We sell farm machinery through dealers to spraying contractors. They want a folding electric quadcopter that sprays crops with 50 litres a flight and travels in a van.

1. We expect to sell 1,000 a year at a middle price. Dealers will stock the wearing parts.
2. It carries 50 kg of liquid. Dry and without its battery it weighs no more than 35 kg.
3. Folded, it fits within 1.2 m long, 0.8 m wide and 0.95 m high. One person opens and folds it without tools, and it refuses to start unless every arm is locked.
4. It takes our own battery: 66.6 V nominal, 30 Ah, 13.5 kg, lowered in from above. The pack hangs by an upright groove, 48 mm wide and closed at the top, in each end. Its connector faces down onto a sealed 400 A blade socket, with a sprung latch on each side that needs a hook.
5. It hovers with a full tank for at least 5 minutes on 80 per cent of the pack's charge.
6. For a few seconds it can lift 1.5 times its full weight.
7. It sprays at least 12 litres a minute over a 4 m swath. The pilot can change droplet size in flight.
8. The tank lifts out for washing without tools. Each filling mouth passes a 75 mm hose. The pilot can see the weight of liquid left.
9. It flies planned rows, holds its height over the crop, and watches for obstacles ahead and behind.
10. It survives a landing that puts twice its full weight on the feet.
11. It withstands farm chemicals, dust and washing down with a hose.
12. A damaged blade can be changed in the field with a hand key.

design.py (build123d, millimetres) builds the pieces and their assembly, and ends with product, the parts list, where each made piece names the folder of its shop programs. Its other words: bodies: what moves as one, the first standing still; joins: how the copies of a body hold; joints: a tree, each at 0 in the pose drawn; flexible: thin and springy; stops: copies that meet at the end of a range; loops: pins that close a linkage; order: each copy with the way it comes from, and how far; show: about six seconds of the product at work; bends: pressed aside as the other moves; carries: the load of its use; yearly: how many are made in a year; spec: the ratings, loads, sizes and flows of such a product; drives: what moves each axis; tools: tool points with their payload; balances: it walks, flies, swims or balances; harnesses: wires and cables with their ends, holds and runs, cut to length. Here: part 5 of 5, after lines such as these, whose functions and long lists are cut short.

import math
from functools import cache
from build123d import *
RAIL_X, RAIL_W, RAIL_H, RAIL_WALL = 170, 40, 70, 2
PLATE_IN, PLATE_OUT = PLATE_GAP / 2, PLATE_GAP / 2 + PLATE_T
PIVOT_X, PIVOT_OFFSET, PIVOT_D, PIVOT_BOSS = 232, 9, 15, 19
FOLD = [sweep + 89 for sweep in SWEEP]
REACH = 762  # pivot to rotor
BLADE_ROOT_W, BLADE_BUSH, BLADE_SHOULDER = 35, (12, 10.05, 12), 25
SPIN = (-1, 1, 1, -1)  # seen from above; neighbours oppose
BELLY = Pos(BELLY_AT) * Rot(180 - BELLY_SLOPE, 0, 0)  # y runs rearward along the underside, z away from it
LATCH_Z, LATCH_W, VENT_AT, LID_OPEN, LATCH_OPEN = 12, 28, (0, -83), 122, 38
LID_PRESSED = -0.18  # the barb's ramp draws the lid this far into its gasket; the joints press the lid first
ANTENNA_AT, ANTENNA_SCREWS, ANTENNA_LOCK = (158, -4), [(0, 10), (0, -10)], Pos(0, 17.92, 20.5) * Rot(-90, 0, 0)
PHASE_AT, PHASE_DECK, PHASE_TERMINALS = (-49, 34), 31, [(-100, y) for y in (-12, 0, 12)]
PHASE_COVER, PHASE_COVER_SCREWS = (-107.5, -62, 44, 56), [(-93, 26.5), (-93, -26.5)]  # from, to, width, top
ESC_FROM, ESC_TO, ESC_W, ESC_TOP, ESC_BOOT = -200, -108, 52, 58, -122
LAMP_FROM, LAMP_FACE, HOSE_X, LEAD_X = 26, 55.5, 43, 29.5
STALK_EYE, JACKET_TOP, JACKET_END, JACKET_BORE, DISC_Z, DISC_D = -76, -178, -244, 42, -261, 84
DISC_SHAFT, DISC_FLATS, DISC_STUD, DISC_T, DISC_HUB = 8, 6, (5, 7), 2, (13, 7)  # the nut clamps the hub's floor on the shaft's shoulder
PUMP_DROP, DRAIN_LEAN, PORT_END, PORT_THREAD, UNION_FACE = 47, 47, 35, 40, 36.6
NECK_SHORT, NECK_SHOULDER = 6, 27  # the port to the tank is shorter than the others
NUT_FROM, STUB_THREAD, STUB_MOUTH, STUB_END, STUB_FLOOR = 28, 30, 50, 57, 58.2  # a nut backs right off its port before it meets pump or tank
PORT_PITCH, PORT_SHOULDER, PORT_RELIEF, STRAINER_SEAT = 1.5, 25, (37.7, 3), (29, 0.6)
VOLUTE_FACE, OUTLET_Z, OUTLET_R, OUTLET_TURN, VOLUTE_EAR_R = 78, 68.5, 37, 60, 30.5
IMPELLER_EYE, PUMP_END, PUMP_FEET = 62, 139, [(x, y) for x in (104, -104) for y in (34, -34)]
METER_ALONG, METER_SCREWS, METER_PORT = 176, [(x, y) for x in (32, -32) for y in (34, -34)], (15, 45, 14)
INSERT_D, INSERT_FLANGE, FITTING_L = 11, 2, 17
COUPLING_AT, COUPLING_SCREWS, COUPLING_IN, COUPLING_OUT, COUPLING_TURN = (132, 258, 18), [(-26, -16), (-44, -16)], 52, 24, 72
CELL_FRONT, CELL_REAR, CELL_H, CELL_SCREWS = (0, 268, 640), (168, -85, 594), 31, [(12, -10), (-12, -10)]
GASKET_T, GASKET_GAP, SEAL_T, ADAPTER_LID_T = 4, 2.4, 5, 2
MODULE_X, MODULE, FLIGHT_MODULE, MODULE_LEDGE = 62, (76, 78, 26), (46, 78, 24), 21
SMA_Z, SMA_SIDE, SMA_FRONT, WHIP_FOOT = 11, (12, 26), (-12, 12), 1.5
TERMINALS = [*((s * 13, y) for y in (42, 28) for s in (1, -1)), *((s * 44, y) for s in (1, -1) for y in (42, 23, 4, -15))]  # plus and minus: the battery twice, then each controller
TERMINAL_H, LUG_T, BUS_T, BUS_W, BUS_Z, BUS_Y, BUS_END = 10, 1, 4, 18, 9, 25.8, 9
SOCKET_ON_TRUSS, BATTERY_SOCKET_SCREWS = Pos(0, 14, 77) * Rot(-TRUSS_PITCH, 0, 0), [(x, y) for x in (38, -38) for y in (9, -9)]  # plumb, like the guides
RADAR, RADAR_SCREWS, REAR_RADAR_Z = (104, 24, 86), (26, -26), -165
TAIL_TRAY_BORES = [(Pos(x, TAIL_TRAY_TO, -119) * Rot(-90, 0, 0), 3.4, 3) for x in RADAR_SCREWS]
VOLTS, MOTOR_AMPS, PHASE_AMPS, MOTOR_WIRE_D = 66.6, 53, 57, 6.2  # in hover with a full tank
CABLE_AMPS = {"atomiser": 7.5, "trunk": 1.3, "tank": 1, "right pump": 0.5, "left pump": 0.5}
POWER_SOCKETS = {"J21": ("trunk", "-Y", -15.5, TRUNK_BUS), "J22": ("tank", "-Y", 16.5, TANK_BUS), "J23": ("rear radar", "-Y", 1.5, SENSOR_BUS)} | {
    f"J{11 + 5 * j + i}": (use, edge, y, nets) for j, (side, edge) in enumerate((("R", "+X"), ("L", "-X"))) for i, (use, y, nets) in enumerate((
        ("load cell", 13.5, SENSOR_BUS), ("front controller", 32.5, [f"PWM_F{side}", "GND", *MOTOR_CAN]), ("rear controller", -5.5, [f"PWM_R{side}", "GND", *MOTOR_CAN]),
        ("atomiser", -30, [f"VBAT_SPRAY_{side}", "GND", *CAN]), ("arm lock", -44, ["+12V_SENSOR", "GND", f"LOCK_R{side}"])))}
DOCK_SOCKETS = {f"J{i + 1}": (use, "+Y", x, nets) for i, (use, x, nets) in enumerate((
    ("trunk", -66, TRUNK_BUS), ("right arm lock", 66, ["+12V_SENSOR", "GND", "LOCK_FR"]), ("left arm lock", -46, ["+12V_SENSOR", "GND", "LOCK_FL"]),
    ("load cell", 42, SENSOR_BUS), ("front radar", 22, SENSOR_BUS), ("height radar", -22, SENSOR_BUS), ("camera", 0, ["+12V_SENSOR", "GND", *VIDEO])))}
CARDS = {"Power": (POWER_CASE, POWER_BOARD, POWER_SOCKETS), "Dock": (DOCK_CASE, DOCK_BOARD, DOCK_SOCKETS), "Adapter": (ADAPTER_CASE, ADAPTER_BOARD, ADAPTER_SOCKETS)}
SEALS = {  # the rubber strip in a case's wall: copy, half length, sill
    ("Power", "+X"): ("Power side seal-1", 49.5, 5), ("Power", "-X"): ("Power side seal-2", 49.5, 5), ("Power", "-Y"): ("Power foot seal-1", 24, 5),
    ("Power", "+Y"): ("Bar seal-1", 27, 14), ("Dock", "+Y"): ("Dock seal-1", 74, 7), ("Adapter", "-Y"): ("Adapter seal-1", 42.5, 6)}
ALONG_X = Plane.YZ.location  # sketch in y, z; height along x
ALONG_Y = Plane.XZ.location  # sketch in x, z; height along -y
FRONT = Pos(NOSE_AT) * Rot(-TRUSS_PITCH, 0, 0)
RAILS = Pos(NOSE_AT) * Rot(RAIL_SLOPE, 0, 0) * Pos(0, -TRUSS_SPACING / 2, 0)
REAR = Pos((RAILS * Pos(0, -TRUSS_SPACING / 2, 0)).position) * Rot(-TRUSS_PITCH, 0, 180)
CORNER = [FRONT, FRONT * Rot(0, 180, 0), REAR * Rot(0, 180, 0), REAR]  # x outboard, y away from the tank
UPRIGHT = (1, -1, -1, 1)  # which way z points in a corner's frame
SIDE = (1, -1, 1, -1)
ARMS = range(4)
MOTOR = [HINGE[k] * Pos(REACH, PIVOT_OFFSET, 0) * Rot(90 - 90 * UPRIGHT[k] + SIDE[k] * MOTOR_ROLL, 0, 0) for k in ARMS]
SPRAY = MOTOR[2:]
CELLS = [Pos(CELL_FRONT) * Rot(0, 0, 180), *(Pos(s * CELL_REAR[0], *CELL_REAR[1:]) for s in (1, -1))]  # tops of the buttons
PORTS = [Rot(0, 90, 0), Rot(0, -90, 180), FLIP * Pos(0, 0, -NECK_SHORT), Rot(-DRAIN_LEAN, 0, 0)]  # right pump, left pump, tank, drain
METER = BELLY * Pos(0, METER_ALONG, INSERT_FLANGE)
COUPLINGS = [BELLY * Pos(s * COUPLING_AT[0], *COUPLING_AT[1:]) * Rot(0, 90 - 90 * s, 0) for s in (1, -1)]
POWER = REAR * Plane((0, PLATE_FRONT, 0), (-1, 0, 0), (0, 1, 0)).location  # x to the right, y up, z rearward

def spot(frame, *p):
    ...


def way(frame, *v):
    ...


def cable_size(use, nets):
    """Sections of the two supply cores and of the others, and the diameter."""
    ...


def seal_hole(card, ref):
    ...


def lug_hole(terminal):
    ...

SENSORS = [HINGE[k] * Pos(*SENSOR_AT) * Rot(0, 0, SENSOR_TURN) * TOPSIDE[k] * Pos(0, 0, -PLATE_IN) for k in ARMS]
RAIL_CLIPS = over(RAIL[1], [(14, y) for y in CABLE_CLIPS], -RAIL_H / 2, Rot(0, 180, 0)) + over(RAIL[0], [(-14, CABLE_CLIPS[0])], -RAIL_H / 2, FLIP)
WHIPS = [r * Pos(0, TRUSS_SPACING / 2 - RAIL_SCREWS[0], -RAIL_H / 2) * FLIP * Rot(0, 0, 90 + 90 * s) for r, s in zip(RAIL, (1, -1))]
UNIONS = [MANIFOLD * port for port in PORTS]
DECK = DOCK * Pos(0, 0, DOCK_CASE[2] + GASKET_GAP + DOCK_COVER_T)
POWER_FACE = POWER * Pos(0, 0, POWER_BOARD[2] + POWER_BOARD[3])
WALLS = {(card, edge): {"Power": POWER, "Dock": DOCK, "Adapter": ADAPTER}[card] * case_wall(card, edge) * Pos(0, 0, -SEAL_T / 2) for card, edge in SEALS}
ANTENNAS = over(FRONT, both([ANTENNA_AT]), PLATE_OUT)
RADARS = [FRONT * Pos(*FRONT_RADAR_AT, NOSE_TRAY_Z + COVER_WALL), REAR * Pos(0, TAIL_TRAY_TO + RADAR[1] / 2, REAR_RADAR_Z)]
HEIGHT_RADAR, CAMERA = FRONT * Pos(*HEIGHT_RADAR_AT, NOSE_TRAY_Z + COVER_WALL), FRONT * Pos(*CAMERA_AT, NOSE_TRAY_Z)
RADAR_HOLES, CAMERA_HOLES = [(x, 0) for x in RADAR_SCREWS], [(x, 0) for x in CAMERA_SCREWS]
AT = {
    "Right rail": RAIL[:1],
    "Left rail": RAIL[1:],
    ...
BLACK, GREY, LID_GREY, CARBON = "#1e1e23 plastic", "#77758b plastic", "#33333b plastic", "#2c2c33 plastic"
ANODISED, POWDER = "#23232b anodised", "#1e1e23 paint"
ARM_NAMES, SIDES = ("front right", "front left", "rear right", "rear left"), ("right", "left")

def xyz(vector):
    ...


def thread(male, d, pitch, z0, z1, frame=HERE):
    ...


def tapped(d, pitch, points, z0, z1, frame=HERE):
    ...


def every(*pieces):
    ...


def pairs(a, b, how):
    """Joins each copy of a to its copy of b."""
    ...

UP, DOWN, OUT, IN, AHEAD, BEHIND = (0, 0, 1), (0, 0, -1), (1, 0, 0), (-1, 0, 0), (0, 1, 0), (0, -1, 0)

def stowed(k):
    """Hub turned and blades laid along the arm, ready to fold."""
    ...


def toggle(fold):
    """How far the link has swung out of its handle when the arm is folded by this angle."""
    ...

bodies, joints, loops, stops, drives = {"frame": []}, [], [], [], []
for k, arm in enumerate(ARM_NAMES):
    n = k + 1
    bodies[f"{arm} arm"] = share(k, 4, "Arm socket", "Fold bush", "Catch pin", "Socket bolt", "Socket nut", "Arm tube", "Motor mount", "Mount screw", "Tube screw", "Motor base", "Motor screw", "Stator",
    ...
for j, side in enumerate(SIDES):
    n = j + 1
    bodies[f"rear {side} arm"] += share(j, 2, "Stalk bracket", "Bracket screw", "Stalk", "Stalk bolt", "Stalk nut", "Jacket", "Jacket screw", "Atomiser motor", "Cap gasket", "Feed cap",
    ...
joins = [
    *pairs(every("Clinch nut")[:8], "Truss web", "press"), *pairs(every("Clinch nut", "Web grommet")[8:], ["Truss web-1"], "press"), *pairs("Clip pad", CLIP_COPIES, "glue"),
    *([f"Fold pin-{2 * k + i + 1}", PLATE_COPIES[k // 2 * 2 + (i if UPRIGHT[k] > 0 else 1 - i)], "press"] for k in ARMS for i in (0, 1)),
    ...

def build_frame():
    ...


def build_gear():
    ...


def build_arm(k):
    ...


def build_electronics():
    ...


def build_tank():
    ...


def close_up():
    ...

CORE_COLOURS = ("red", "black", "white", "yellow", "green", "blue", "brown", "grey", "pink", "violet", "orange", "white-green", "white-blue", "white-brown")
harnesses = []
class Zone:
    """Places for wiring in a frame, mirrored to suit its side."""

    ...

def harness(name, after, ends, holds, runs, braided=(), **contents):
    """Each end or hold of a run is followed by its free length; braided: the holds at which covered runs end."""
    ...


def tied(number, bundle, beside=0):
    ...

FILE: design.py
def plug(card, ref):
    """An atomiser's Mini-Fit has high-current contacts, which go into their housing once the lead is through the arm."""
    use, edge, *_ = CARDS[card][2][ref]
    heavy = {"amps": 13, "mm2": 1.5, "fitted_in_place": True, "out": xyz(way(POWER, int(edge[0] + "1"), 0, 0))} if use == "atomiser" else {}
    return {"board": f"{card} board-1", "ref": ref, **heavy}


def gripped(card, edge, hole):
    return Zone(WALLS[card, edge]).hold((*hole, SEAL_T / 2), UP, by=SEALS[card, edge][0])


def sealed(card, ref):
    return gripped(card, CARDS[card][2][ref][1], seal_hole(card, ref))


def cable(card, ref, start="unit", end="plug"):
    """The first two cores carry the supply."""
    use, _, _, nets = CARDS[card][2][ref]
    (supply, area, d), amps = cable_size(use, nets), CABLE_AMPS.get(use, 0.2)
    cores = [[net, str(n), str(n), *((f"{colour} {supply} mm2", amps) if n < 3 else (colour, 0.1))] for n, (net, colour) in enumerate(zip(nets, CORE_COLOURS), 1)]
    return {"kind": f"{len(nets)}x{area} twisted PUR cable", "d": d, "from": start, "to": end, "cores": cores}


def single(name, after, first, last, line, *stops):
    """One cable or hose; its stops are points and holds."""
    holds = {f"hold {n}": stop for n, stop in enumerate(stops) if isinstance(stop, dict)}
    run = ["unit", *(f"hold {n}" if isinstance(stop, dict) else stop for n, stop in enumerate(stops)), "plug"]
    harness(name, after, {"unit": first, "plug": last}, holds, [run], cables=[{"from": "unit", "to": "plug", **line}])


def unit_lead(name, after, unit, card, ref, *stops):
    single(name, after, unit, plug(card, ref), cable(card, ref), *stops, sealed(card, ref))


HOSE, COAX = {"kind": "clear PVC hose 12x8", "d": 12, "finish": "white plastic"}, {"kind": "RG178 coax", "d": 1.8}
KNUCKLES, NOSE = [Zone(CORNER[k], up=UPRIGHT[k]) for k in ARMS], Zone(FRONT)


def wire_arm(k):
    n, j, front, arm = k + 1, k % 2, k < 2, ARM_NAMES[k]
    tube, knuckle, rear, face = Zone(MOTOR[k]), KNUCKLES[k], KNUCKLES[j + 2], Zone(POWER_FACE)
    esc, row = f"Controller-{n}", xyz(way(MOTOR[k], *AHEAD))
    for i, (net, at) in enumerate(zip("UVW", PHASE_TERMINALS)):
        ends = {"motor": tube.end(f"Stator-{n}", (PHASE_AT[0] - 5, 8 * (i - 1), PHASE_AT[1]), IN), "controller": tube.end(esc, (*at, PHASE_DECK), OUT, "ring M4", mm2=10, row=xyz(way(MOTOR[k], *UP)))}
        harness(f"{arm} phase {net}", esc, ends, {}, [["motor", "controller"]], wires=[[net, "motor.1", "controller.1", "AWG8 black silicone", PHASE_AMPS]])
    harness(f"{arm} lamp", f"Lamp-{n}", {"controller": tube.end(esc, (ESC_BOOT + 15, 0, 15), OUT), "lamp": tube.end(f"Lamp-{n}", (LAMP_FACE, 0, 15), IN, "solder", pitch=2)},
            {}, [["controller", "lamp"]], wires=[["LAMP", "controller.1", "lamp.1", "AWG26 red", 0.1], ["GND", "controller.2", "lamp.2", "AWG26 black", 0.1]])

    first, bus = 4 + 4 * j + 2 * (not front), f"J{13 - front + 5 * j}"
    edge, heights = POWER_SOCKETS[bus][1], {"plus": TERMINALS[first][1], "minus": TERMINALS[first + 1][1], "bus": POWER_SOCKETS[bus][2]}
    ends = {"controller": tube.end(esc, (ESC_BOOT - 15, 0, 10), IN, row=row, pitch=7), "signal": tube.end(esc, (ESC_BOOT - 15, 0, 18), IN), "bus": plug("Power", bus)}
    for i, name in enumerate(("plus", "minus"), first):
        ends[name] = face.end(f"Terminal-{i + 1}", (*TERMINALS[i], TERMINAL_H), (SIDE[k], 0, 0), "ring M5", row=xyz(way(POWER, *UP)))
    holds = {"fork": tube.hold((ESC_BOOT - 75, 0, 8), IN), "post": tied(n, 13)}
    holds |= {"plus seal": gripped("Power", edge, lug_hole(first)), "minus seal": gripped("Power", edge, lug_hole(first + 1)), "bus seal": sealed("Power", bus)}
    runs = [["controller", "fork"], ["signal", "fork"], ["fork", *tube.via((60 - REACH, 0, 8)), *knuckle.via((PIVOT_X, 14, 8), (200, 20, 9)), "post"]]
    if front:
        holds["rib"] = rear.hold((104, 30, PLATE_IN - 6), AHEAD, tie="Rear truss plate-1")
        runs += [["post", *knuckle.via((140, 18, 6), (136, -6, -2), (160, -28, -10), (169, -56, -19), (168, -100, -34)), *rear.via((168, -110, 38), (168, -56, 19), (156, -30, 13), (126, -16, 15)), "rib"]]
        runs += [["rib", *rear.via((112, 56, 25), (112, 72, z)), f"{name} seal", name] for name, z in heights.items()]
    else:
        runs += [["post", rear.at(122, 60, z), f"{name} seal", name] for name, z in heights.items()]
        unit_lead(f"{arm} atomiser", "@bars", tube.end(f"Atomiser motor-{j + 1}", (15, 0, JACKET_TOP), UP), "Power", f"J{14 + 5 * j}",
                  *tube.via((17, 0, -145), (LEAD_X, 0, -80), (LEAD_X, 0, -32), (10, 3 * UPRIGHT[k], -14), *((x, 15 * UPRIGHT[k], -3) for x in (-60, ESC_BOOT, 60 - REACH))),
                  knuckle.at(PIVOT_X, 24, 0), tied(n, 0, 6.5 * UPRIGHT[k]), *rear.via((135, 35, -8), (120, 64, -34)))
    harness(f"{arm} arm", "@bars", ends, holds, runs, ("post", "rib"), cables=[cable("Power", bus, "signal", "bus")],
            wires=[["VBAT", "controller.1", "plus.1", "AWG8 red silicone", MOTOR_AMPS], ["GND", "controller.2", "minus.1", "AWG8 black silicone", MOTOR_AMPS]])

    sensor, tie = Zone(SENSORS[k]).end(f"Lock sensor-{n}", (-10, 0, 3.5), IN), tied(n + 6, 3.4)
    if front:
        x = abs(DOCK_SOCKETS[f"J{n + 1}"][2])
        unit_lead(f"{arm} lock", "@bars", sensor, "Dock", f"J{n + 1}", tie, *knuckle.via((166, 43, -26), (120, 80, -5), (x + 15, 118, 40), (x, 106, 58)))
    else:
        unit_lead(f"{arm} lock", "@bars", sensor, "Power", f"J{15 + 5 * j}", tie, *knuckle.via((166, 43, -27), (140, 60, -29), (118, 72, -48)))


def wire_side(j):
    side, n, s = SIDES[j], j + 1, SIDE[j]
    tube, rear, front, belly, rails = Zone(SPRAY[j]), KNUCKLES[j + 2], KNUCKLES[j], Zone(BELLY, s), Zone(RAILS, s)
    meter, (x, y, z) = Zone(METER, s), METER_PORT

    def fitting(piece):
        return Zone(AT[piece][j]).end(f"{piece}-{n}", (0, 0, FITTING_L), UP, "fitting")

    single(f"{side} pump hose", "Flow meter-1", fitting("Hose fitting"), meter.end("Flow meter-1", (x, -y, z), BEHIND, "fitting"), HOSE)
    single(f"{side} meter hose", f"Hose coupling-{n}", meter.end("Flow meter-1", (x, y, z), AHEAD, "fitting"),
           Zone(COUPLINGS[j]).end(f"Hose coupling-{n}", (-COUPLING_IN, 0, 0), IN, "fitting"), HOSE)
    single(f"{side} arm hose", f"Stalk nut-{n}", Zone(COUPLINGS[j] * Rot(0, 0, COUPLING_TURN)).end(f"Hose coupling-{n}", (COUPLING_OUT, 0, 0), OUT, "fitting", after="@tank"),
           tube.end(f"Hose elbow-{n}", (HOSE_X - 24, 0, 0), IN, "fitting"), HOSE,
           *rear.via((152, -85, -55), (133, -34, -21), (125, -5, -15), (138, 18, -12)), tied(n + 4, 12) | {"after": "@tank"},
           *rear.via((200, 20, -10), (PIVOT_X, 16, -9)), *tube.via((60 - REACH, 0, -10), (ESC_BOOT, 0, -13)))
    single(f"{side} nozzle hose", f"Hose elbow-{n}", tube.end(f"Hose elbow-{n}", (HOSE_X, 0, -34), DOWN, "fitting"), fitting("Drip stop"), HOSE)
    unit_lead(f"{side} pump", "@adapter", belly.end(f"Pump motor-{n}", (PUMP_END - 6, 27.5, PUMP_DROP), AHEAD), "Adapter", f"J{n + 1}",
              belly.at(95, 100, 16), belly.hold((52, METER_ALONG, 2.5), AHEAD, by="tape", on="Tank-1"), belly.at(40, 228, 3))
    unit_lead(f"{side} load cell", "@bars", Zone(CELLS[n]).end(f"Load cell-{n + 1}", (0, -25, 6 - CELL_H), BEHIND), "Power", f"J{11 + 5 * j}",
              rails.hold((RAIL_X + 10, -205, RAIL_H / 2 + 2), BEHIND, by="tape", on=f"{side.title()} rail-1"), *rear.via((180, -10, 51), (165, 50, 53), (145, 80, 40), (118, 76, 14)))
    single(f"{side} whip", "Flight module-1", Zone(WHIPS[j]).end(f"Whip antenna-{n}", (21.5, 0, 6), OUT),
           Zone(DECK).end("Receiver module-1", (-MODULE_X - MODULE[0] / 2 - 8, SMA_SIDE[1 - j], SMA_Z), IN, "SMA"), COAX,
           *front.via((130, -44, -50), (118, -20, -26)), front.hold((104, 12, 1.5 - PLATE_IN), AHEAD, tie="Front truss plate-2"),
           *NOSE.via(*[(70, 55, -22), (-60, 50, -18)] * (s > 0), (-128, 76, 10), (-150, 68, 62)))


def wire_fuselage():
    def under_truss(j):
        rear = KNUCKLES[j + 2]
        return *rear.via((22, 52, -97), (45, 18, -88)), rear.hold((104, 8, -PLATE_OUT - 3.5), (1, -0.6, 0), tie="Rear truss plate-2"), *rear.via((130, -20, -56), (148, -62, -40))

    clips = [Zone(frame).hold((0, 0, 4.2), AHEAD, by=name) for frame, name in zip(RAIL_CLIPS, every("Cable clip"))]
    belly, deck, left = Zone(BELLY), Zone(DECK), KNUCKLES[1]
    unit_lead("trunk", "@bars", plug("Power", "J21"), "Dock", "J1", sealed("Power", "J21"), *under_truss(1), *clips[:-1], *left.via((138, -62, -58), (122, -30, -20), (113, -2, -22)),
              left.hold((104, 27, 2.6 - PLATE_IN), AHEAD, tie="Front truss plate-2"), *left.via((98, 95, -5), (76, 120, 40)))
    pair = [belly.end("Tank-1", (142, 232, -52), out, "push-pull 6", mates=other, after="@tank") for out, other in ((AHEAD, "tank tail.unit"), (BEHIND, "tank.plug"))]  # sealed; parted to lift the tank out
    single("tank", "@bars", plug("Power", "J22"), pair[0], cable("Power", "J22"), sealed("Power", "J22"), *under_truss(0), clips[-1])
    unit_lead("tank tail", "Adapter seal-1", pair[1], "Adapter", "J1", *belly.via((143, 168, -28), (124, 174, 9)),
              belly.hold((90, 200, 2.9), (-1, 0.8, 0), by="tape", on="Tank-1", after="@adapter"), belly.at(58, 228, 6))
    unit_lead("flow meter", "@adapter", belly.end("Flow meter-1", (0, METER_ALONG + 29, 6), AHEAD), "Adapter", "J4")
    unit_lead("level gauge", "@adapter", Zone(AT["Level gauge"][0]).end("Level gauge-1", (0, 12.5, 4), AHEAD), "Adapter", "J5",
              *belly.via((-38, -40, 8), (-40, 30, 3), (-72, 100, 3)), belly.hold((-62, METER_ALONG, 2.2), AHEAD, by="tape", on="Tank-1"), belly.at(-52, 232, 1))
    unit_lead("front load cell", "@bars", Zone(CELLS[0]).end("Load cell-1", (0, -25, 7 - CELL_H), BEHIND), "Dock", "J4",
              NOSE.at(0, 0, 10), NOSE.hold((31.5, 34.8, 2 - PLATE_IN), (45, 64, 0), tie="Front truss plate-2"), *NOSE.via((48, 80, -12), (44, 114, 40)))
    unit_lead("front radar", "@nose", Zone(RADARS[0]).end("Radar-1", (22, -RADAR[1] / 2, 72), BEHIND), "Dock", "J5")
    unit_lead("height radar", "@nose", Zone(HEIGHT_RADAR).end("Height radar-1", (-22, -9, 16), UP), "Dock", "J6", NOSE.at(-22, 112, 35))
    unit_lead("camera", "@nose", Zone(CAMERA).end("Camera-1", (0, 0, 0), UP), "Dock", "J7", NOSE.at(0, 118, 30))
    unit_lead("rear radar", "@bars", Zone(RADARS[1]).end("Radar-2", (0, 0, RADAR[2]), UP, "M8 4", exit=xyz(way(REAR, *BEHIND))), "Power", "J23", Zone(REAR).at(0, 84, -98))
    aerials = [Zone(frame).end(name, (0, 18, 29), AHEAD) for frame, name in zip(ANTENNAS, every("Positioning antenna"))]
    single("right aerial", "Flight module-1", aerials[0], deck.end("Positioning module-1", (MODULE_X + MODULE[0] / 2 + 8, SMA_SIDE[0], SMA_Z), OUT, "SMA"), COAX)
    single("left aerial", "Flight module-1", aerials[1], deck.end("Positioning module-1", (MODULE_X + SMA_FRONT[0], MODULE[1] / 2 + 8, SMA_Z), AHEAD, "SMA"), COAX,
           *NOSE.via((-160, 70, 88), (-100, 115, 88), (30, 120, 85)))


for k in ARMS:
    wire_arm(k)
for j in (0, 1):
    wire_side(j)
wire_fuselage()

SPRAYING = {f"{arm} rotor": 1440 * SPIN[k] for k, arm in enumerate(ARM_NAMES)} | {f"{side} {part}": 2880 for side in SIDES for part in ("pump", "disc")}
STOWING = {joint: angle + SPRAYING.get(joint, 0) for k in ARMS for joint, angle in stowed(k).items()} | {f"{arm} link": toggle(5) for arm in ARM_NAMES}
FLOWS = [{"of": "water", "bar": 1, "in": xyz(start), "out": xyz(end), "bore": 5} for j in (0, 1) for start, end in (
    (spot(UNIONS[2], 0, 0, UNION_FACE), spot(AT["Hose fitting"][j], 0, 0, FITTING_L - 2)),
    (spot(AT["Drip stop"][j], 0, 0, FITTING_L - 2), spot(AT["Feed cap"][j], 7, 0, 1)))]
STUB_SOCKET = thread(False, STUB_THREAD, PORT_PITCH, STUB_MOUTH, STUB_END - 0.8)

product = {
    "name": "50 litre spraying quadcopter",
    "yearly": 1000,
    "pieces": {
        "Right rail": {"folder": "right_rail", "material": "aluminium 6061-T6", "finish": ANODISED},
        "Left rail": {"folder": "left_rail", "material": "aluminium 6061-T6", "finish": ANODISED},
        "Right post": {"folder": "right_post", "material": "aluminium A380", "finish": POWDER},
        "Left post": {"folder": "left_post", "material": "aluminium A380", "finish": POWDER},
        "Post sleeve": {"bought": "centring sleeve 9 h7 x 6.4 x 5", "material": "stainless steel", "finish": "stainless steel", "grams": 1.2},
        "Rail screw": {"bought": "ISO7380 M6x12 patch-locked"},
        "Front truss plate": {"folder": "front_truss_plate", "material": "aluminium A380", "finish": POWDER},
        "Rear truss plate": {"folder": "rear_truss_plate", "material": "aluminium A380", "finish": POWDER},
        "Pillar": {"folder": "pillar", "material": "aluminium 6061-T6", "finish": ANODISED},
        "Truss screw": {"bought": "ISO4762 M6x18 patch-locked"},
        "Truss web": {"folder": "truss_web", "material": "aluminium 5052-H32", "finish": ANODISED},
        "Web grommet": {"bought": "push-in grommet, bore 12, for a 16 hole in 3 sheet", "material": "rubber EPDM", "finish": "black rubber", "grams": 1.3},
        "Clinch nut": {"bought": "CLINCH M4"},
        "Web screw": {"bought": "ISO4762 M4x12 patch-locked"},
        "Right clip": {"folder": "right_clip", "material": "PA6-GF30", "finish": BLACK},
        "Left clip": {"folder": "left_clip", "material": "PA6-GF30", "finish": BLACK},
        "Clip pad": {"bought": "FOOT 10x3"},
        "Clip screw": {"bought": "ISO7380 M4x12 patch-locked"},
        "Cell wedge": {"folder": "cell_wedge", "material": "PA6-GF30", "finish": BLACK},
        "Cell angle": {"folder": "cell_angle", "material": "aluminium 5052-H32", "finish": ANODISED},
        "Load cell": {"bought": "weighing module 50 kg, sealed, 12 V, CAN", "material": "aluminium", "finish": ANODISED, "grams": 60, "threads": tapped(4, 0.7, CELL_SCREWS, -CELL_H, 9 - CELL_H)},
        "Cell screw": {"bought": "ISO7380 M4x10 patch-locked"},
        "Battery guide": {"folder": "battery_guide", "material": "PA6-GF30", "finish": BLACK},
        "Battery seat": {"folder": "battery_seat", "material": "rubber EPDM", "finish": "black rubber"},
        "Bay bar": {"folder": "bay_bar", "material": "aluminium 5052-H32", "finish": ANODISED},
        "Cable clip": {"bought": "nylon P-clip 6 mm, 10 wide, M4, black", "material": "pa6", "finish": BLACK, "grams": 0.65, "flexible": True},
        "Tie mount": {"bought": "self-adhesive cable tie mount 19 x 19", "material": "pa6", "finish": BLACK, "grams": 0.7},
        "Fitting screw": {"bought": "ISO7380 M4x12 patch-locked"},
        "Rail nut": {"bought": "flush knurled rivet nut M4, hole 6, grip 0.5 to 2", "material": "steel", "finish": "zinc steel", "grams": 1.1, "threads": [thread(False, 4, 0.7, 0, -9.5)]},
        "Right skid": {"folder": "right_skid", "material": "aluminium 6061-T6", "finish": ANODISED},
        "Left skid": {"folder": "left_skid", "material": "aluminium 6061-T6", "finish": ANODISED},
        "Foot": {"folder": "foot", "material": "rubber EPDM", "finish": "black rubber"},
        "Front cross tube": {"folder": "front_cross_tube", "material": "aluminium 6061-T6", "finish": ANODISED},
        "Rear cross tube": {"folder": "rear_cross_tube", "material": "aluminium 6061-T6", "finish": ANODISED},
        "Tee base": {"folder": "tee_base", "material": "PA6-GF30", "finish": BLACK},
        "Tee cap": {"folder": "tee_cap", "material": "PA6-GF30", "finish": BLACK},
        "Tee screw": {"bought": "TAPPING 2.9x13"},
        "Front leg socket": {"folder": "front_leg_socket", "material": "aluminium A380", "finish": POWDER},
        "Rear leg socket": {"folder": "rear_leg_socket", "material": "aluminium A380", "finish": POWDER},
        "Leg clamp screw": {"bought": "ISO4762 M4x14 patch-locked"},
        "Leg bolt": {"bought": "ISO4762 M5x16 patch-locked"},
        "Arm socket": {"folder": "arm_socket", "material": "aluminium A380", "finish": POWDER},
        "Fold bush": {"bought": "flanged composite bush 15 x 17 x 9, flange 23", "material": "steel, lined with bronze and PTFE", "finish": "tin", "grams": 4.7},
        "Fold pin": {"folder": "fold_pin", "material": "stainless steel 420", "finish": "blackened steel"},
        "Fold pin clip": {"bought": "DIN6799 12"},
        "Catch pin": {"bought": "ISO2338 6x20"},
        "Socket bolt": {"bought": "ISO4762 M5x25"},
        "Socket nut": {"bought": "ISO7040 M5"},
        "Lock handle": {"folder": "lock_handle", "material": "aluminium A380", "finish": POWDER},
        "Lock link": {"bought": "turnbuckle link M6, eyes 6 x 8 wide, 95 to 105 long, with lock nuts", "material": "stainless steel", "finish": "stainless steel", "grams": 40},
        "Link pin": {"bought": "ISO2338 6x18"},
        "Lock pin": {"bought": "ISO2338 8x90"},
        "Lock washer": {"bought": "DIN137 M8"},
        "Lock magnet": {"bought": "MAGNET 5x3"},
        "Lock sensor": {"bought": "sealed unipolar Hall switch 12 V, operates at 5 to 16 mT, open collector, with lead", "material": "PBT", "finish": BLACK, "grams": 5, "threads": tapped(3, 0.5, [(0, 0)], 0, 6)},
        "Sensor screw": {"bought": "ISO4762 M3x10 patch-locked"},
        "Arm tube": {"bought": "carbon fibre tube 50 x 46 x 780, slotted", "material": "carbon fibre", "finish": CARBON, "grams": 360},
        "Motor mount": {"folder": "motor_mount", "material": "aluminium 6061-T6", "finish": ANODISED},
        "Mount screw": {"bought": "ISO4762 M5x16 patch-locked"},
        "Tube screw": {"bought": "ISO7380 M5x8 A2 patch-locked"},
        "Motor base": {"folder": "motor_base", "material": "aluminium A380", "finish": POWDER},
        "Motor screw": {"bought": "ISO4762 M5x12 patch-locked"},
        "Stator": {"bought": "frameless outrunner motor 11129, 60 KV, 18S, 4000 W, 9730 W peak", "material": "electrical steel and copper", "finish": "#5a2e1c paint", "grams": 1055},

        "Magnet ring": {"bought": "frameless outrunner motor 11129, 60 KV, 18S, 4000 W, 9730 W peak", "material": "steel", "finish": POWDER, "grams": 325},
        "Bearing outer ring": {"bought": "BEARING 6003"},
        "Bearing inner ring": {"bought": "BEARING 6003"},
        "Outer spacer": {"folder": "outer_spacer", "material": "aluminium 6061-T6", "finish": "aluminium"},
        "Inner spacer": {"folder": "inner_spacer", "material": "aluminium 6061-T6", "finish": "aluminium"},
        "Bearing circlip": {"bought": "bore circlip DIN 472 35 x 1.5, groove 37 x 1.6", "material": "spring steel", "finish": "blackened steel", "grams": 3.5, "flexible": True},
        "Bell": {"folder": "bell", "material": "aluminium A380", "finish": POWDER},
        "Ring pin": {"bought": "slotted roll pin 2 x 4", "material": "stainless steel", "finish": "blackened steel", "grams": 0.06},
        "Motor shaft": {"folder": "motor_shaft", "material": "stainless steel 303", "finish": "stainless steel"},
        "Shaft retainer": {"folder": "shaft_retainer", "material": "stainless steel 304", "finish": "stainless steel"},
        "Retainer screw": {"bought": "ISO7380 M8x16 patch-locked"},
        "Hub": {"folder": "hub", "material": "aluminium 7075-T6", "finish": ANODISED},
        "Hub screw": {"bought": "ISO4762 M5x16 patch-locked"},
        "Hub strap": {"folder": "hub_strap", "material": "aluminium 7075-T6", "finish": ANODISED},
        "CW blade": {"folder": "cw_blade", "material": "PA6-GF30", "finish": CARBON},
        "CCW blade": {"folder": "ccw_blade", "material": "PA6-GF30", "finish": CARBON},
        "Blade bush": {"bought": "wrapped composite bush 10 x 12 x 12", "material": "steel, lined with bronze and PTFE", "finish": "tin", "grams": 3},
        "Blade washer": {"bought": "PTFE thrust washer 10.2 x 28 x 1", "material": "PTFE", "finish": BLACK, "grams": 1.2},
        "Blade spring": {"bought": "disc spring DIN 2093 C 20, 20 x 10.2 x 0.5, 1.15 high free, 0.75 as fitted", "material": "stainless spring steel", "finish": "stainless steel", "grams": 0.9},
        "Blade bolt": {"bought": "low-head shoulder screw 10 x 25, M8, 12.9, patch-locked", "material": "steel", "finish": "blackened steel", "grams": 24, "threads": [thread(True, 8, 1.25, -BLADE_SHOULDER, -BLADE_SHOULDER - 8.5)]},
        "Controller": {"bought": "brushless speed controller 18S, 80 A, 200 A peak, PWM and CAN, potted, with insulated M4 phase terminals", "material": "aluminium", "finish": ANODISED, "grams": 340,
                       "threads": tapped(4, 0.7, PHASE_TERMINALS, PHASE_DECK, PHASE_DECK - 5.6) + tapped(3, 0.5, PHASE_COVER_SCREWS, PHASE_DECK, PHASE_DECK - 8)},
        "Controller saddle": {"folder": "controller_saddle", "material": "PA6-GF30", "finish": BLACK},
        "Saddle screw": {"bought": "TAPPING 4.2x22"},
        "Phase screw": {"bought": "button screw M4 x 6 with captive conical spring washer", "material": "stainless steel", "finish": "stainless steel", "grams": 1.4, "threads": [thread(True, 4, 0.7, 0, -5)]},
        "Phase cover": {"folder": "phase_cover", "material": "PA6-GF30 V0", "finish": BLACK},
        "Phase cover screw": {"bought": "ISO7380 M3x8 A2 patch-locked"},
        "Lamp holder": {"folder": "lamp_holder", "material": "PC", "finish": BLACK},
        "Lamp": {"bought": "LED navigation lamp module 12 V 1 W", "material": "aluminium", "finish": "white paint", "grams": 8},
        "Lamp lens": {"folder": "lamp_lens", "material": "PC", "finish": "#d8d8e0 plastic"},
        "Stalk bracket": {"folder": "stalk_bracket", "material": "PA6-GF30", "finish": BLACK},
        "Bracket screw": {"bought": "ISO4762 M4x10 patch-locked"},
        "Stalk": {"folder": "stalk", "material": "PA6-GF30", "finish": BLACK},
        "Stalk bolt": {"bought": "ISO4762 M5x35"},
        "Stalk nut": {"bought": "ISO7040 M5"},
        "Jacket": {"folder": "jacket", "material": "aluminium 6063-T6", "finish": ANODISED},
        "Jacket screw": {"bought": "ISO4762 M3x10 patch-locked"},
        "Atomiser motor": {"bought": "sealed brushless motor with driver 42 x 66, 18S, 500 W, CAN", "material": "aluminium", "finish": ANODISED, "grams": 210},
        "Atomiser shaft": {"bought": "sealed brushless motor with driver 42 x 66, 18S, 500 W, CAN", "material": "stainless steel", "finish": "stainless steel", "grams": 11, "threads": [thread(True, DISC_STUD[0], 0.8, DISC_Z + 1, DISC_Z - DISC_STUD[1])]},
        "Cap gasket": {"folder": "cap_gasket", "material": "rubber FKM", "finish": "black rubber"},
        "Feed cap": {"folder": "feed_cap", "material": "PP-GF30", "finish": BLACK},
        "Cap screw": {"bought": "ISO7380 M3x16 A2"},
        "Spray disc": {"folder": "spray_disc", "material": "acetal (POM)", "finish": "#3c3c46 plastic"},
        "Disc nut": {"bought": "ISO7040 M5 stainless"},
        "Hose elbow": {"bought": "push-in elbow for 12 mm hose", "material": "PBT", "finish": "white plastic", "grams": 12},
        "Drip stop": {"bought": "sprung check valve 0.15 bar, M12 x 1.5 with FKM face seal, for 12 x 8 hose", "material": "PP", "finish": BLACK, "grams": 7, "threads": [thread(True, 12, 1.5, 0, -8)]},
        "Hose fitting": {"bought": "compression fitting M12 x 1.5 with FKM face seal, for 12 x 8 hose", "material": "PP", "finish": BLACK, "grams": 6, "threads": [thread(True, 12, 1.5, 0, -8)]},
        "Tank": {"folder": "tank", "material": "HDPE", "finish": "#d4d3dc plastic"},
        "Tank insert": {"bought": "blind spin-weld boss with a stainless steel M4 insert", "material": "HDPE", "finish": "#d4d3dc plastic", "grams": 2.4, "threads": [thread(False, 4, 0.7, INSERT_FLANGE, -6.5)]},
        "Tank screw": {"bought": "ISO4762 M4x10 A2"},
        "Tank seat": {"folder": "tank_seat", "material": "HDPE", "finish": "#d4d3dc plastic"},
        "Tank pin": {"bought": "ball detent pin 4 x 40 with knob", "material": "stainless steel", "finish": "blackened steel", "grams": 6},
        "Collar": {"folder": "collar", "material": "HDPE", "finish": LID_GREY},
        "Lid gasket": {"folder": "lid_gasket", "material": "foam", "finish": "black rubber"},
        "Lid": {"folder": "lid", "material": "PP-GF30", "finish": LID_GREY},
        "Lid pin": {"bought": "hinge pin 3 x 30, knurled at one end", "material": "stainless steel", "finish": "stainless steel", "grams": 1.7},
        "Lid latch": {"folder": "lid_latch", "material": "acetal (POM)", "finish": LID_GREY},
        "Latch pin": {"bought": "hinge pin 3 x 36, knurled at one end", "material": "stainless steel", "finish": "stainless steel", "grams": 2},
        "Vent": {"bought": "push-in duckbill vent valve 6 mm", "material": "rubber FKM", "finish": "black rubber", "grams": 0.5},
        "Manifold": {"folder": "manifold", "material": "PP", "finish": "#d4d3dc plastic", "threads": [thread(True, PORT_THREAD, PORT_PITCH, PORT_END, PORT_SHOULDER, PORTS[k]) for k in (0, 1, 3)]},
        "Manifold neck": {"folder": "manifold_neck", "material": "PP", "finish": "#d4d3dc plastic", "threads": [thread(True, PORT_THREAD, PORT_PITCH, PORT_END, NECK_SHOULDER, PORTS[2])]},
        "Union nut": {"folder": "union_nut", "material": "PP", "finish": BLACK, "threads": [thread(False, PORT_THREAD, PORT_PITCH, NUT_FROM, PORT_END + 2)]},
        "Union seal": {"bought": "flat sealing ring 26 x 37.5 x 2, FKM", "material": "rubber FKM", "finish": "black rubber", "grams": 2},
        "Union tail": {"folder": "union_tail", "material": "PP-GF30", "finish": BLACK, "threads": [thread(True, STUB_THREAD, PORT_PITCH, STUB_END, STUB_MOUTH - 2)]},
        "Tail seal": {"bought": "flat sealing ring 24 x 28 x 1.5, FKM", "material": "rubber FKM", "finish": "black rubber", "grams": 0.5},
        "Outlet boss": {"folder": "outlet_boss", "material": "HDPE", "finish": "#d4d3dc plastic", "threads": [STUB_SOCKET]},
        "Drain cap": {"folder": "drain_cap", "material": "PP", "finish": "#d4d3dc plastic"},
        "Strainer": {"bought": "flanged thimble strainer 23.6 x 70, 50 mesh", "material": "stainless steel", "finish": "stainless steel", "grams": 8},
        "Volute": {"folder": "volute", "material": "PP-GF30", "finish": BLACK, "threads": [thread(False, 12, 1.5, OUTLET_R, OUTLET_R - 10, Pos(0, 0, OUTLET_Z) * ALONG_X), STUB_SOCKET]},
        "Impeller": {"folder": "impeller", "material": "PP-GF30", "finish": "white plastic"},
        "Pump motor": {"bought": "sealed brushless pump motor with driver and shaft seal, 18S, 30 W", "material": "aluminium", "finish": "#3c3c46 paint", "grams": 190},
        "Pump shaft": {"bought": "sealed brushless pump motor with driver and shaft seal, 18S, 30 W", "material": "stainless steel", "finish": "stainless steel", "grams": 5, "threads": [thread(True, 5, 0.8, IMPELLER_EYE, IMPELLER_EYE - 6)]},
        "Impeller nut": {"bought": "ISO7040 M5 stainless"},
        "Pump seal": {"bought": "FKM O-ring, bore 47, cord 2", "material": "rubber FKM", "finish": "black rubber", "grams": 0.9},
        "Pump screw": {"bought": "ISO4762 M3x20 A2"},
        "Pump nut": {"bought": "ISO10511 M3 stainless"},
        "Flow meter": {"bought": "two-channel ultrasonic flow meter 12 V, CAN, with hose nuts", "material": "PP", "finish": BLACK, "grams": 130},
        "Coupling clip": {"bought": "nylon pipe clip 16 mm with foot", "material": "pa6", "finish": BLACK, "grams": 5},
        "Hose coupling": {"bought": "valved quick coupling, elbow, FKM seals, for 12 x 8 hose", "material": "PP", "finish": BLACK, "grams": 20},
        "Gauge bush": {"bought": "top-hat grommet 12 x 16, FKM", "material": "rubber FKM", "finish": "black rubber", "grams": 2},
        "Level gauge": {"bought": "push-in capacitive level switch 12 V", "material": "PP", "finish": BLACK, "grams": 12},
        "Adapter case": {"folder": "adapter_case", "material": "PC-ABS V0", "finish": BLACK},
        "Adapter seal": {"folder": "adapter_seal", "material": "rubber EPDM", "finish": "black rubber"},
        "Adapter gasket": {"folder": "adapter_gasket", "material": "foam", "finish": "black rubber"},
        "Adapter lid": {"folder": "adapter_lid", "material": "aluminium 5052-H32", "finish": ANODISED},
        "Adapter screw": {"bought": "ISO4762 M4x12 A2"},
        "Adapter board": {"folder": "adapter_board", "material": "FR4", "finish": "#1c6b3a plastic"},
        "Adapter board screw": {"bought": "TAPPING 2.2x6"},
        "Dock case": {"folder": "dock_case", "material": "PC-ABS V0", "finish": BLACK},
        "Dock seal": {"folder": "dock_seal", "material": "rubber EPDM", "finish": "black rubber"},
        "Dock gasket": {"folder": "dock_gasket", "material": "foam", "finish": "black rubber"},
        "Dock board": {"folder": "dock_board", "material": "FR4", "finish": "#1c6b3a plastic"},
        "Board screw": {"bought": "TAPPING 2.9x8"},
        "Dock cover": {"folder": "dock_cover", "material": "aluminium 5052-H32", "finish": ANODISED},
        "Cover screw": {"bought": "TAPPING 2.9x9.5"},
        "Deck screw": {"bought": "ISO4762 M4x10 with sealing patch under the head"},
        "Positioning module": {"bought": "RTK and 4G module 5 V 3 W, IP67 with face seal", "material": "aluminium", "finish": ANODISED, "grams": 120},
        "Flight module": {"bought": "flight control module 12 V 3 W with inertial unit, barometer, compass, two CAN ports and PWM outputs, IP67 with face seal", "material": "aluminium", "finish": ANODISED, "grams": 90},
        "Receiver module": {"bought": "radio and video link module 12 V 3 W, IP67 with face seal", "material": "aluminium", "finish": ANODISED, "grams": 110},
        "Module screw": {"bought": "ISO4762 M3x25"},
        "Antenna post": {"folder": "antenna_post", "material": "PC-ABS", "finish": BLACK},
        "Antenna screw": {"bought": "ISO4762 M3x10"},
        "Positioning antenna": {"bought": "helical GNSS antenna with coaxial lead", "material": "ABS", "finish": BLACK, "grams": 25, "threads": [thread(False, 3, 0.5, -2.5, -11.5, ANTENNA_LOCK)]},
        "Whip antenna": {"bought": "2.4 GHz whip antenna on a stainless steel foot, with coaxial lead", "material": "stainless steel", "finish": BLACK, "grams": 21},
        "Power case": {"folder": "power_case", "material": "PA6-GF30 V0", "finish": BLACK},
        "Power side seal": {"folder": "power_side_seal", "material": "rubber EPDM", "finish": "black rubber"},
        "Power foot seal": {"folder": "power_foot_seal", "material": "rubber EPDM", "finish": "black rubber"},
        "Bar seal": {"folder": "bar_seal", "material": "rubber EPDM", "finish": "black rubber"},
        "Power gasket": {"folder": "power_gasket", "material": "foam", "finish": "black rubber"},
        "Power lid": {"folder": "power_lid", "material": "PA6-GF30 V0", "finish": BLACK},
        "Power board": {"folder": "power_board", "material": "FR4", "finish": "#1c6b3a plastic"},
        "Power screw": {"bought": "ISO4762 M4x16 with sealing patch under the head"},
        "Terminal": {"bought": "board power terminal M5, 250 A", "material": "brass", "finish": "tin", "grams": 7, "threads": [thread(False, 5, 0.8, TERMINAL_H, 1)]},
        "Terminal screw": {"bought": "button screw M5 x 10 with captive conical spring washer", "material": "stainless steel", "finish": "stainless steel", "grams": 2.9, "threads": [thread(True, 5, 0.8, 0, -8.8)]},
        "Bus bar": {"folder": "bus_bar", "material": "copper", "finish": "tin"},
        "Bar screw": {"bought": "button screw M5 x 12 with captive conical spring washer", "material": "stainless steel", "finish": "stainless steel", "grams": 3.2, "threads": [thread(True, 5, 0.8, 0, -10.8)]},
        "Battery stand": {"folder": "battery_stand", "material": "PA6-GF30 V0", "finish": BLACK},
        "Battery socket": {"bought": "sealed blade battery socket 100 V, 400 A, 650 A for 30 s, anti-spark, floating contacts", "material": "PBT", "finish": BLACK, "grams": 150,
                           "threads": tapped(8, 1.25, [(x, BUS_Y) for x, _ in TERMINALS[:2]], BUS_Z, 0.4) + tapped(4, 0.7, BATTERY_SOCKET_SCREWS, 0, 9)},
        "Stand screw": {"bought": "ISO7380 M4x10 patch-locked"},
        "Socket screw": {"bought": "button screw M8 x 14 with captive conical spring washer", "material": "stainless steel", "finish": "stainless steel", "grams": 11, "threads": [thread(True, 8, 1.25, 0, -12)]},
        "Socket boot": {"folder": "socket_boot", "material": "rubber EPDM", "finish": "black rubber"},
        "Radar": {"bought": "24 GHz obstacle radar 12 V 2 W, CAN", "material": "PC", "finish": "#33333b plastic", "grams": 130, "threads": tapped(3, 0.5, RADAR_HOLES, 0, 8) + tapped(3, 0.5, [(x, TAIL_TRAY_BORES[0][0].position.Z - REAR_RADAR_Z) for x in RADAR_SCREWS], RADAR[1] / 2, RADAR[1] / 2 - 8, ALONG_Y)},
        "Height radar": {"bought": "24 GHz height radar 12 V 1.5 W, CAN", "material": "PC", "finish": BLACK, "grams": 55, "threads": tapped(3, 0.5, RADAR_HOLES, 0, 8)},
        "Camera": {"bought": "pilot's camera 12 V 2 W on its bracket", "material": "ABS", "finish": BLACK, "grams": 75, "threads": tapped(3, 0.5, CAMERA_HOLES, 0, -7)},
        "Radar screw": {"bought": "ISO7380 M3x8"},
        "Nose hood": {"folder": "nose_hood", "material": "PC-ABS", "finish": GREY},
        "Nose chin": {"folder": "nose_chin", "material": "PC-ABS", "finish": GREY},
        "Nose tray": {"folder": "nose_tray", "material": "PA6-GF30", "finish": BLACK},
        "Tail hood": {"folder": "tail_hood", "material": "PC-ABS", "finish": GREY},
        "Tail chin": {"folder": "tail_chin", "material": "PC-ABS", "finish": GREY},
        "Tail tray": {"folder": "tail_tray", "material": "PA6-GF30", "finish": BLACK},
        "Chin screw": {"bought": "TAPPING 3.5x13"},
        "Tray screw": {"bought": "ISO4762 M4x12 patch-locked"},
    },
    "bodies": bodies,
    "joins": joins,
    "joints": joints,
    "loops": loops,
    "stops": stops,
    "drives": drives,
    "bends": [pair[:2] for pair in pairs("Clip pad", "Arm tube", "")],
    "order": build_frame() + build_gear() + [step for k in ARMS for step in build_arm(k)] + build_electronics() + build_tank() + close_up(),
    "harnesses": harnesses,
    "balances": True,
    "tools": [{"on": "Tank-1", "at": [0, 60, 580], "payload_kg": 50}],
    "carries": [{"on": ["Tank-1"], "newtons": 490}],
    "spec": {"grams": 32700, "volts": 66.6, "size": [None, None, 830], "flows": FLOWS},  # without the battery, as it is sold
    "show": [
        {"move": {"right lid": LID_PRESSED, "left lid": LID_PRESSED}, "seconds": 0.1},
        {"move": {"right latch": LATCH_OPEN, "left latch": LATCH_OPEN}, "seconds": 0.3},
        {"move": {"right lid": 100, "left lid": 100}, "seconds": 0.6},
        {"move": {"right lid": LID_PRESSED, "left lid": LID_PRESSED}, "seconds": 0.6},
        {"move": {"right latch": 0, "left latch": 0}, "seconds": 0.3},
        {"move": {"right lid": 0, "left lid": 0}, "seconds": 0.1},
        {"move": SPRAYING, "seconds": 2.6, "steady": True},
        {"move": STOWING, "seconds": 0.8},
        {"move": {f"{arm} link": toggle(FOLD[k]) for k, arm in enumerate(ARM_NAMES)}, "seconds": 1.6}],
}
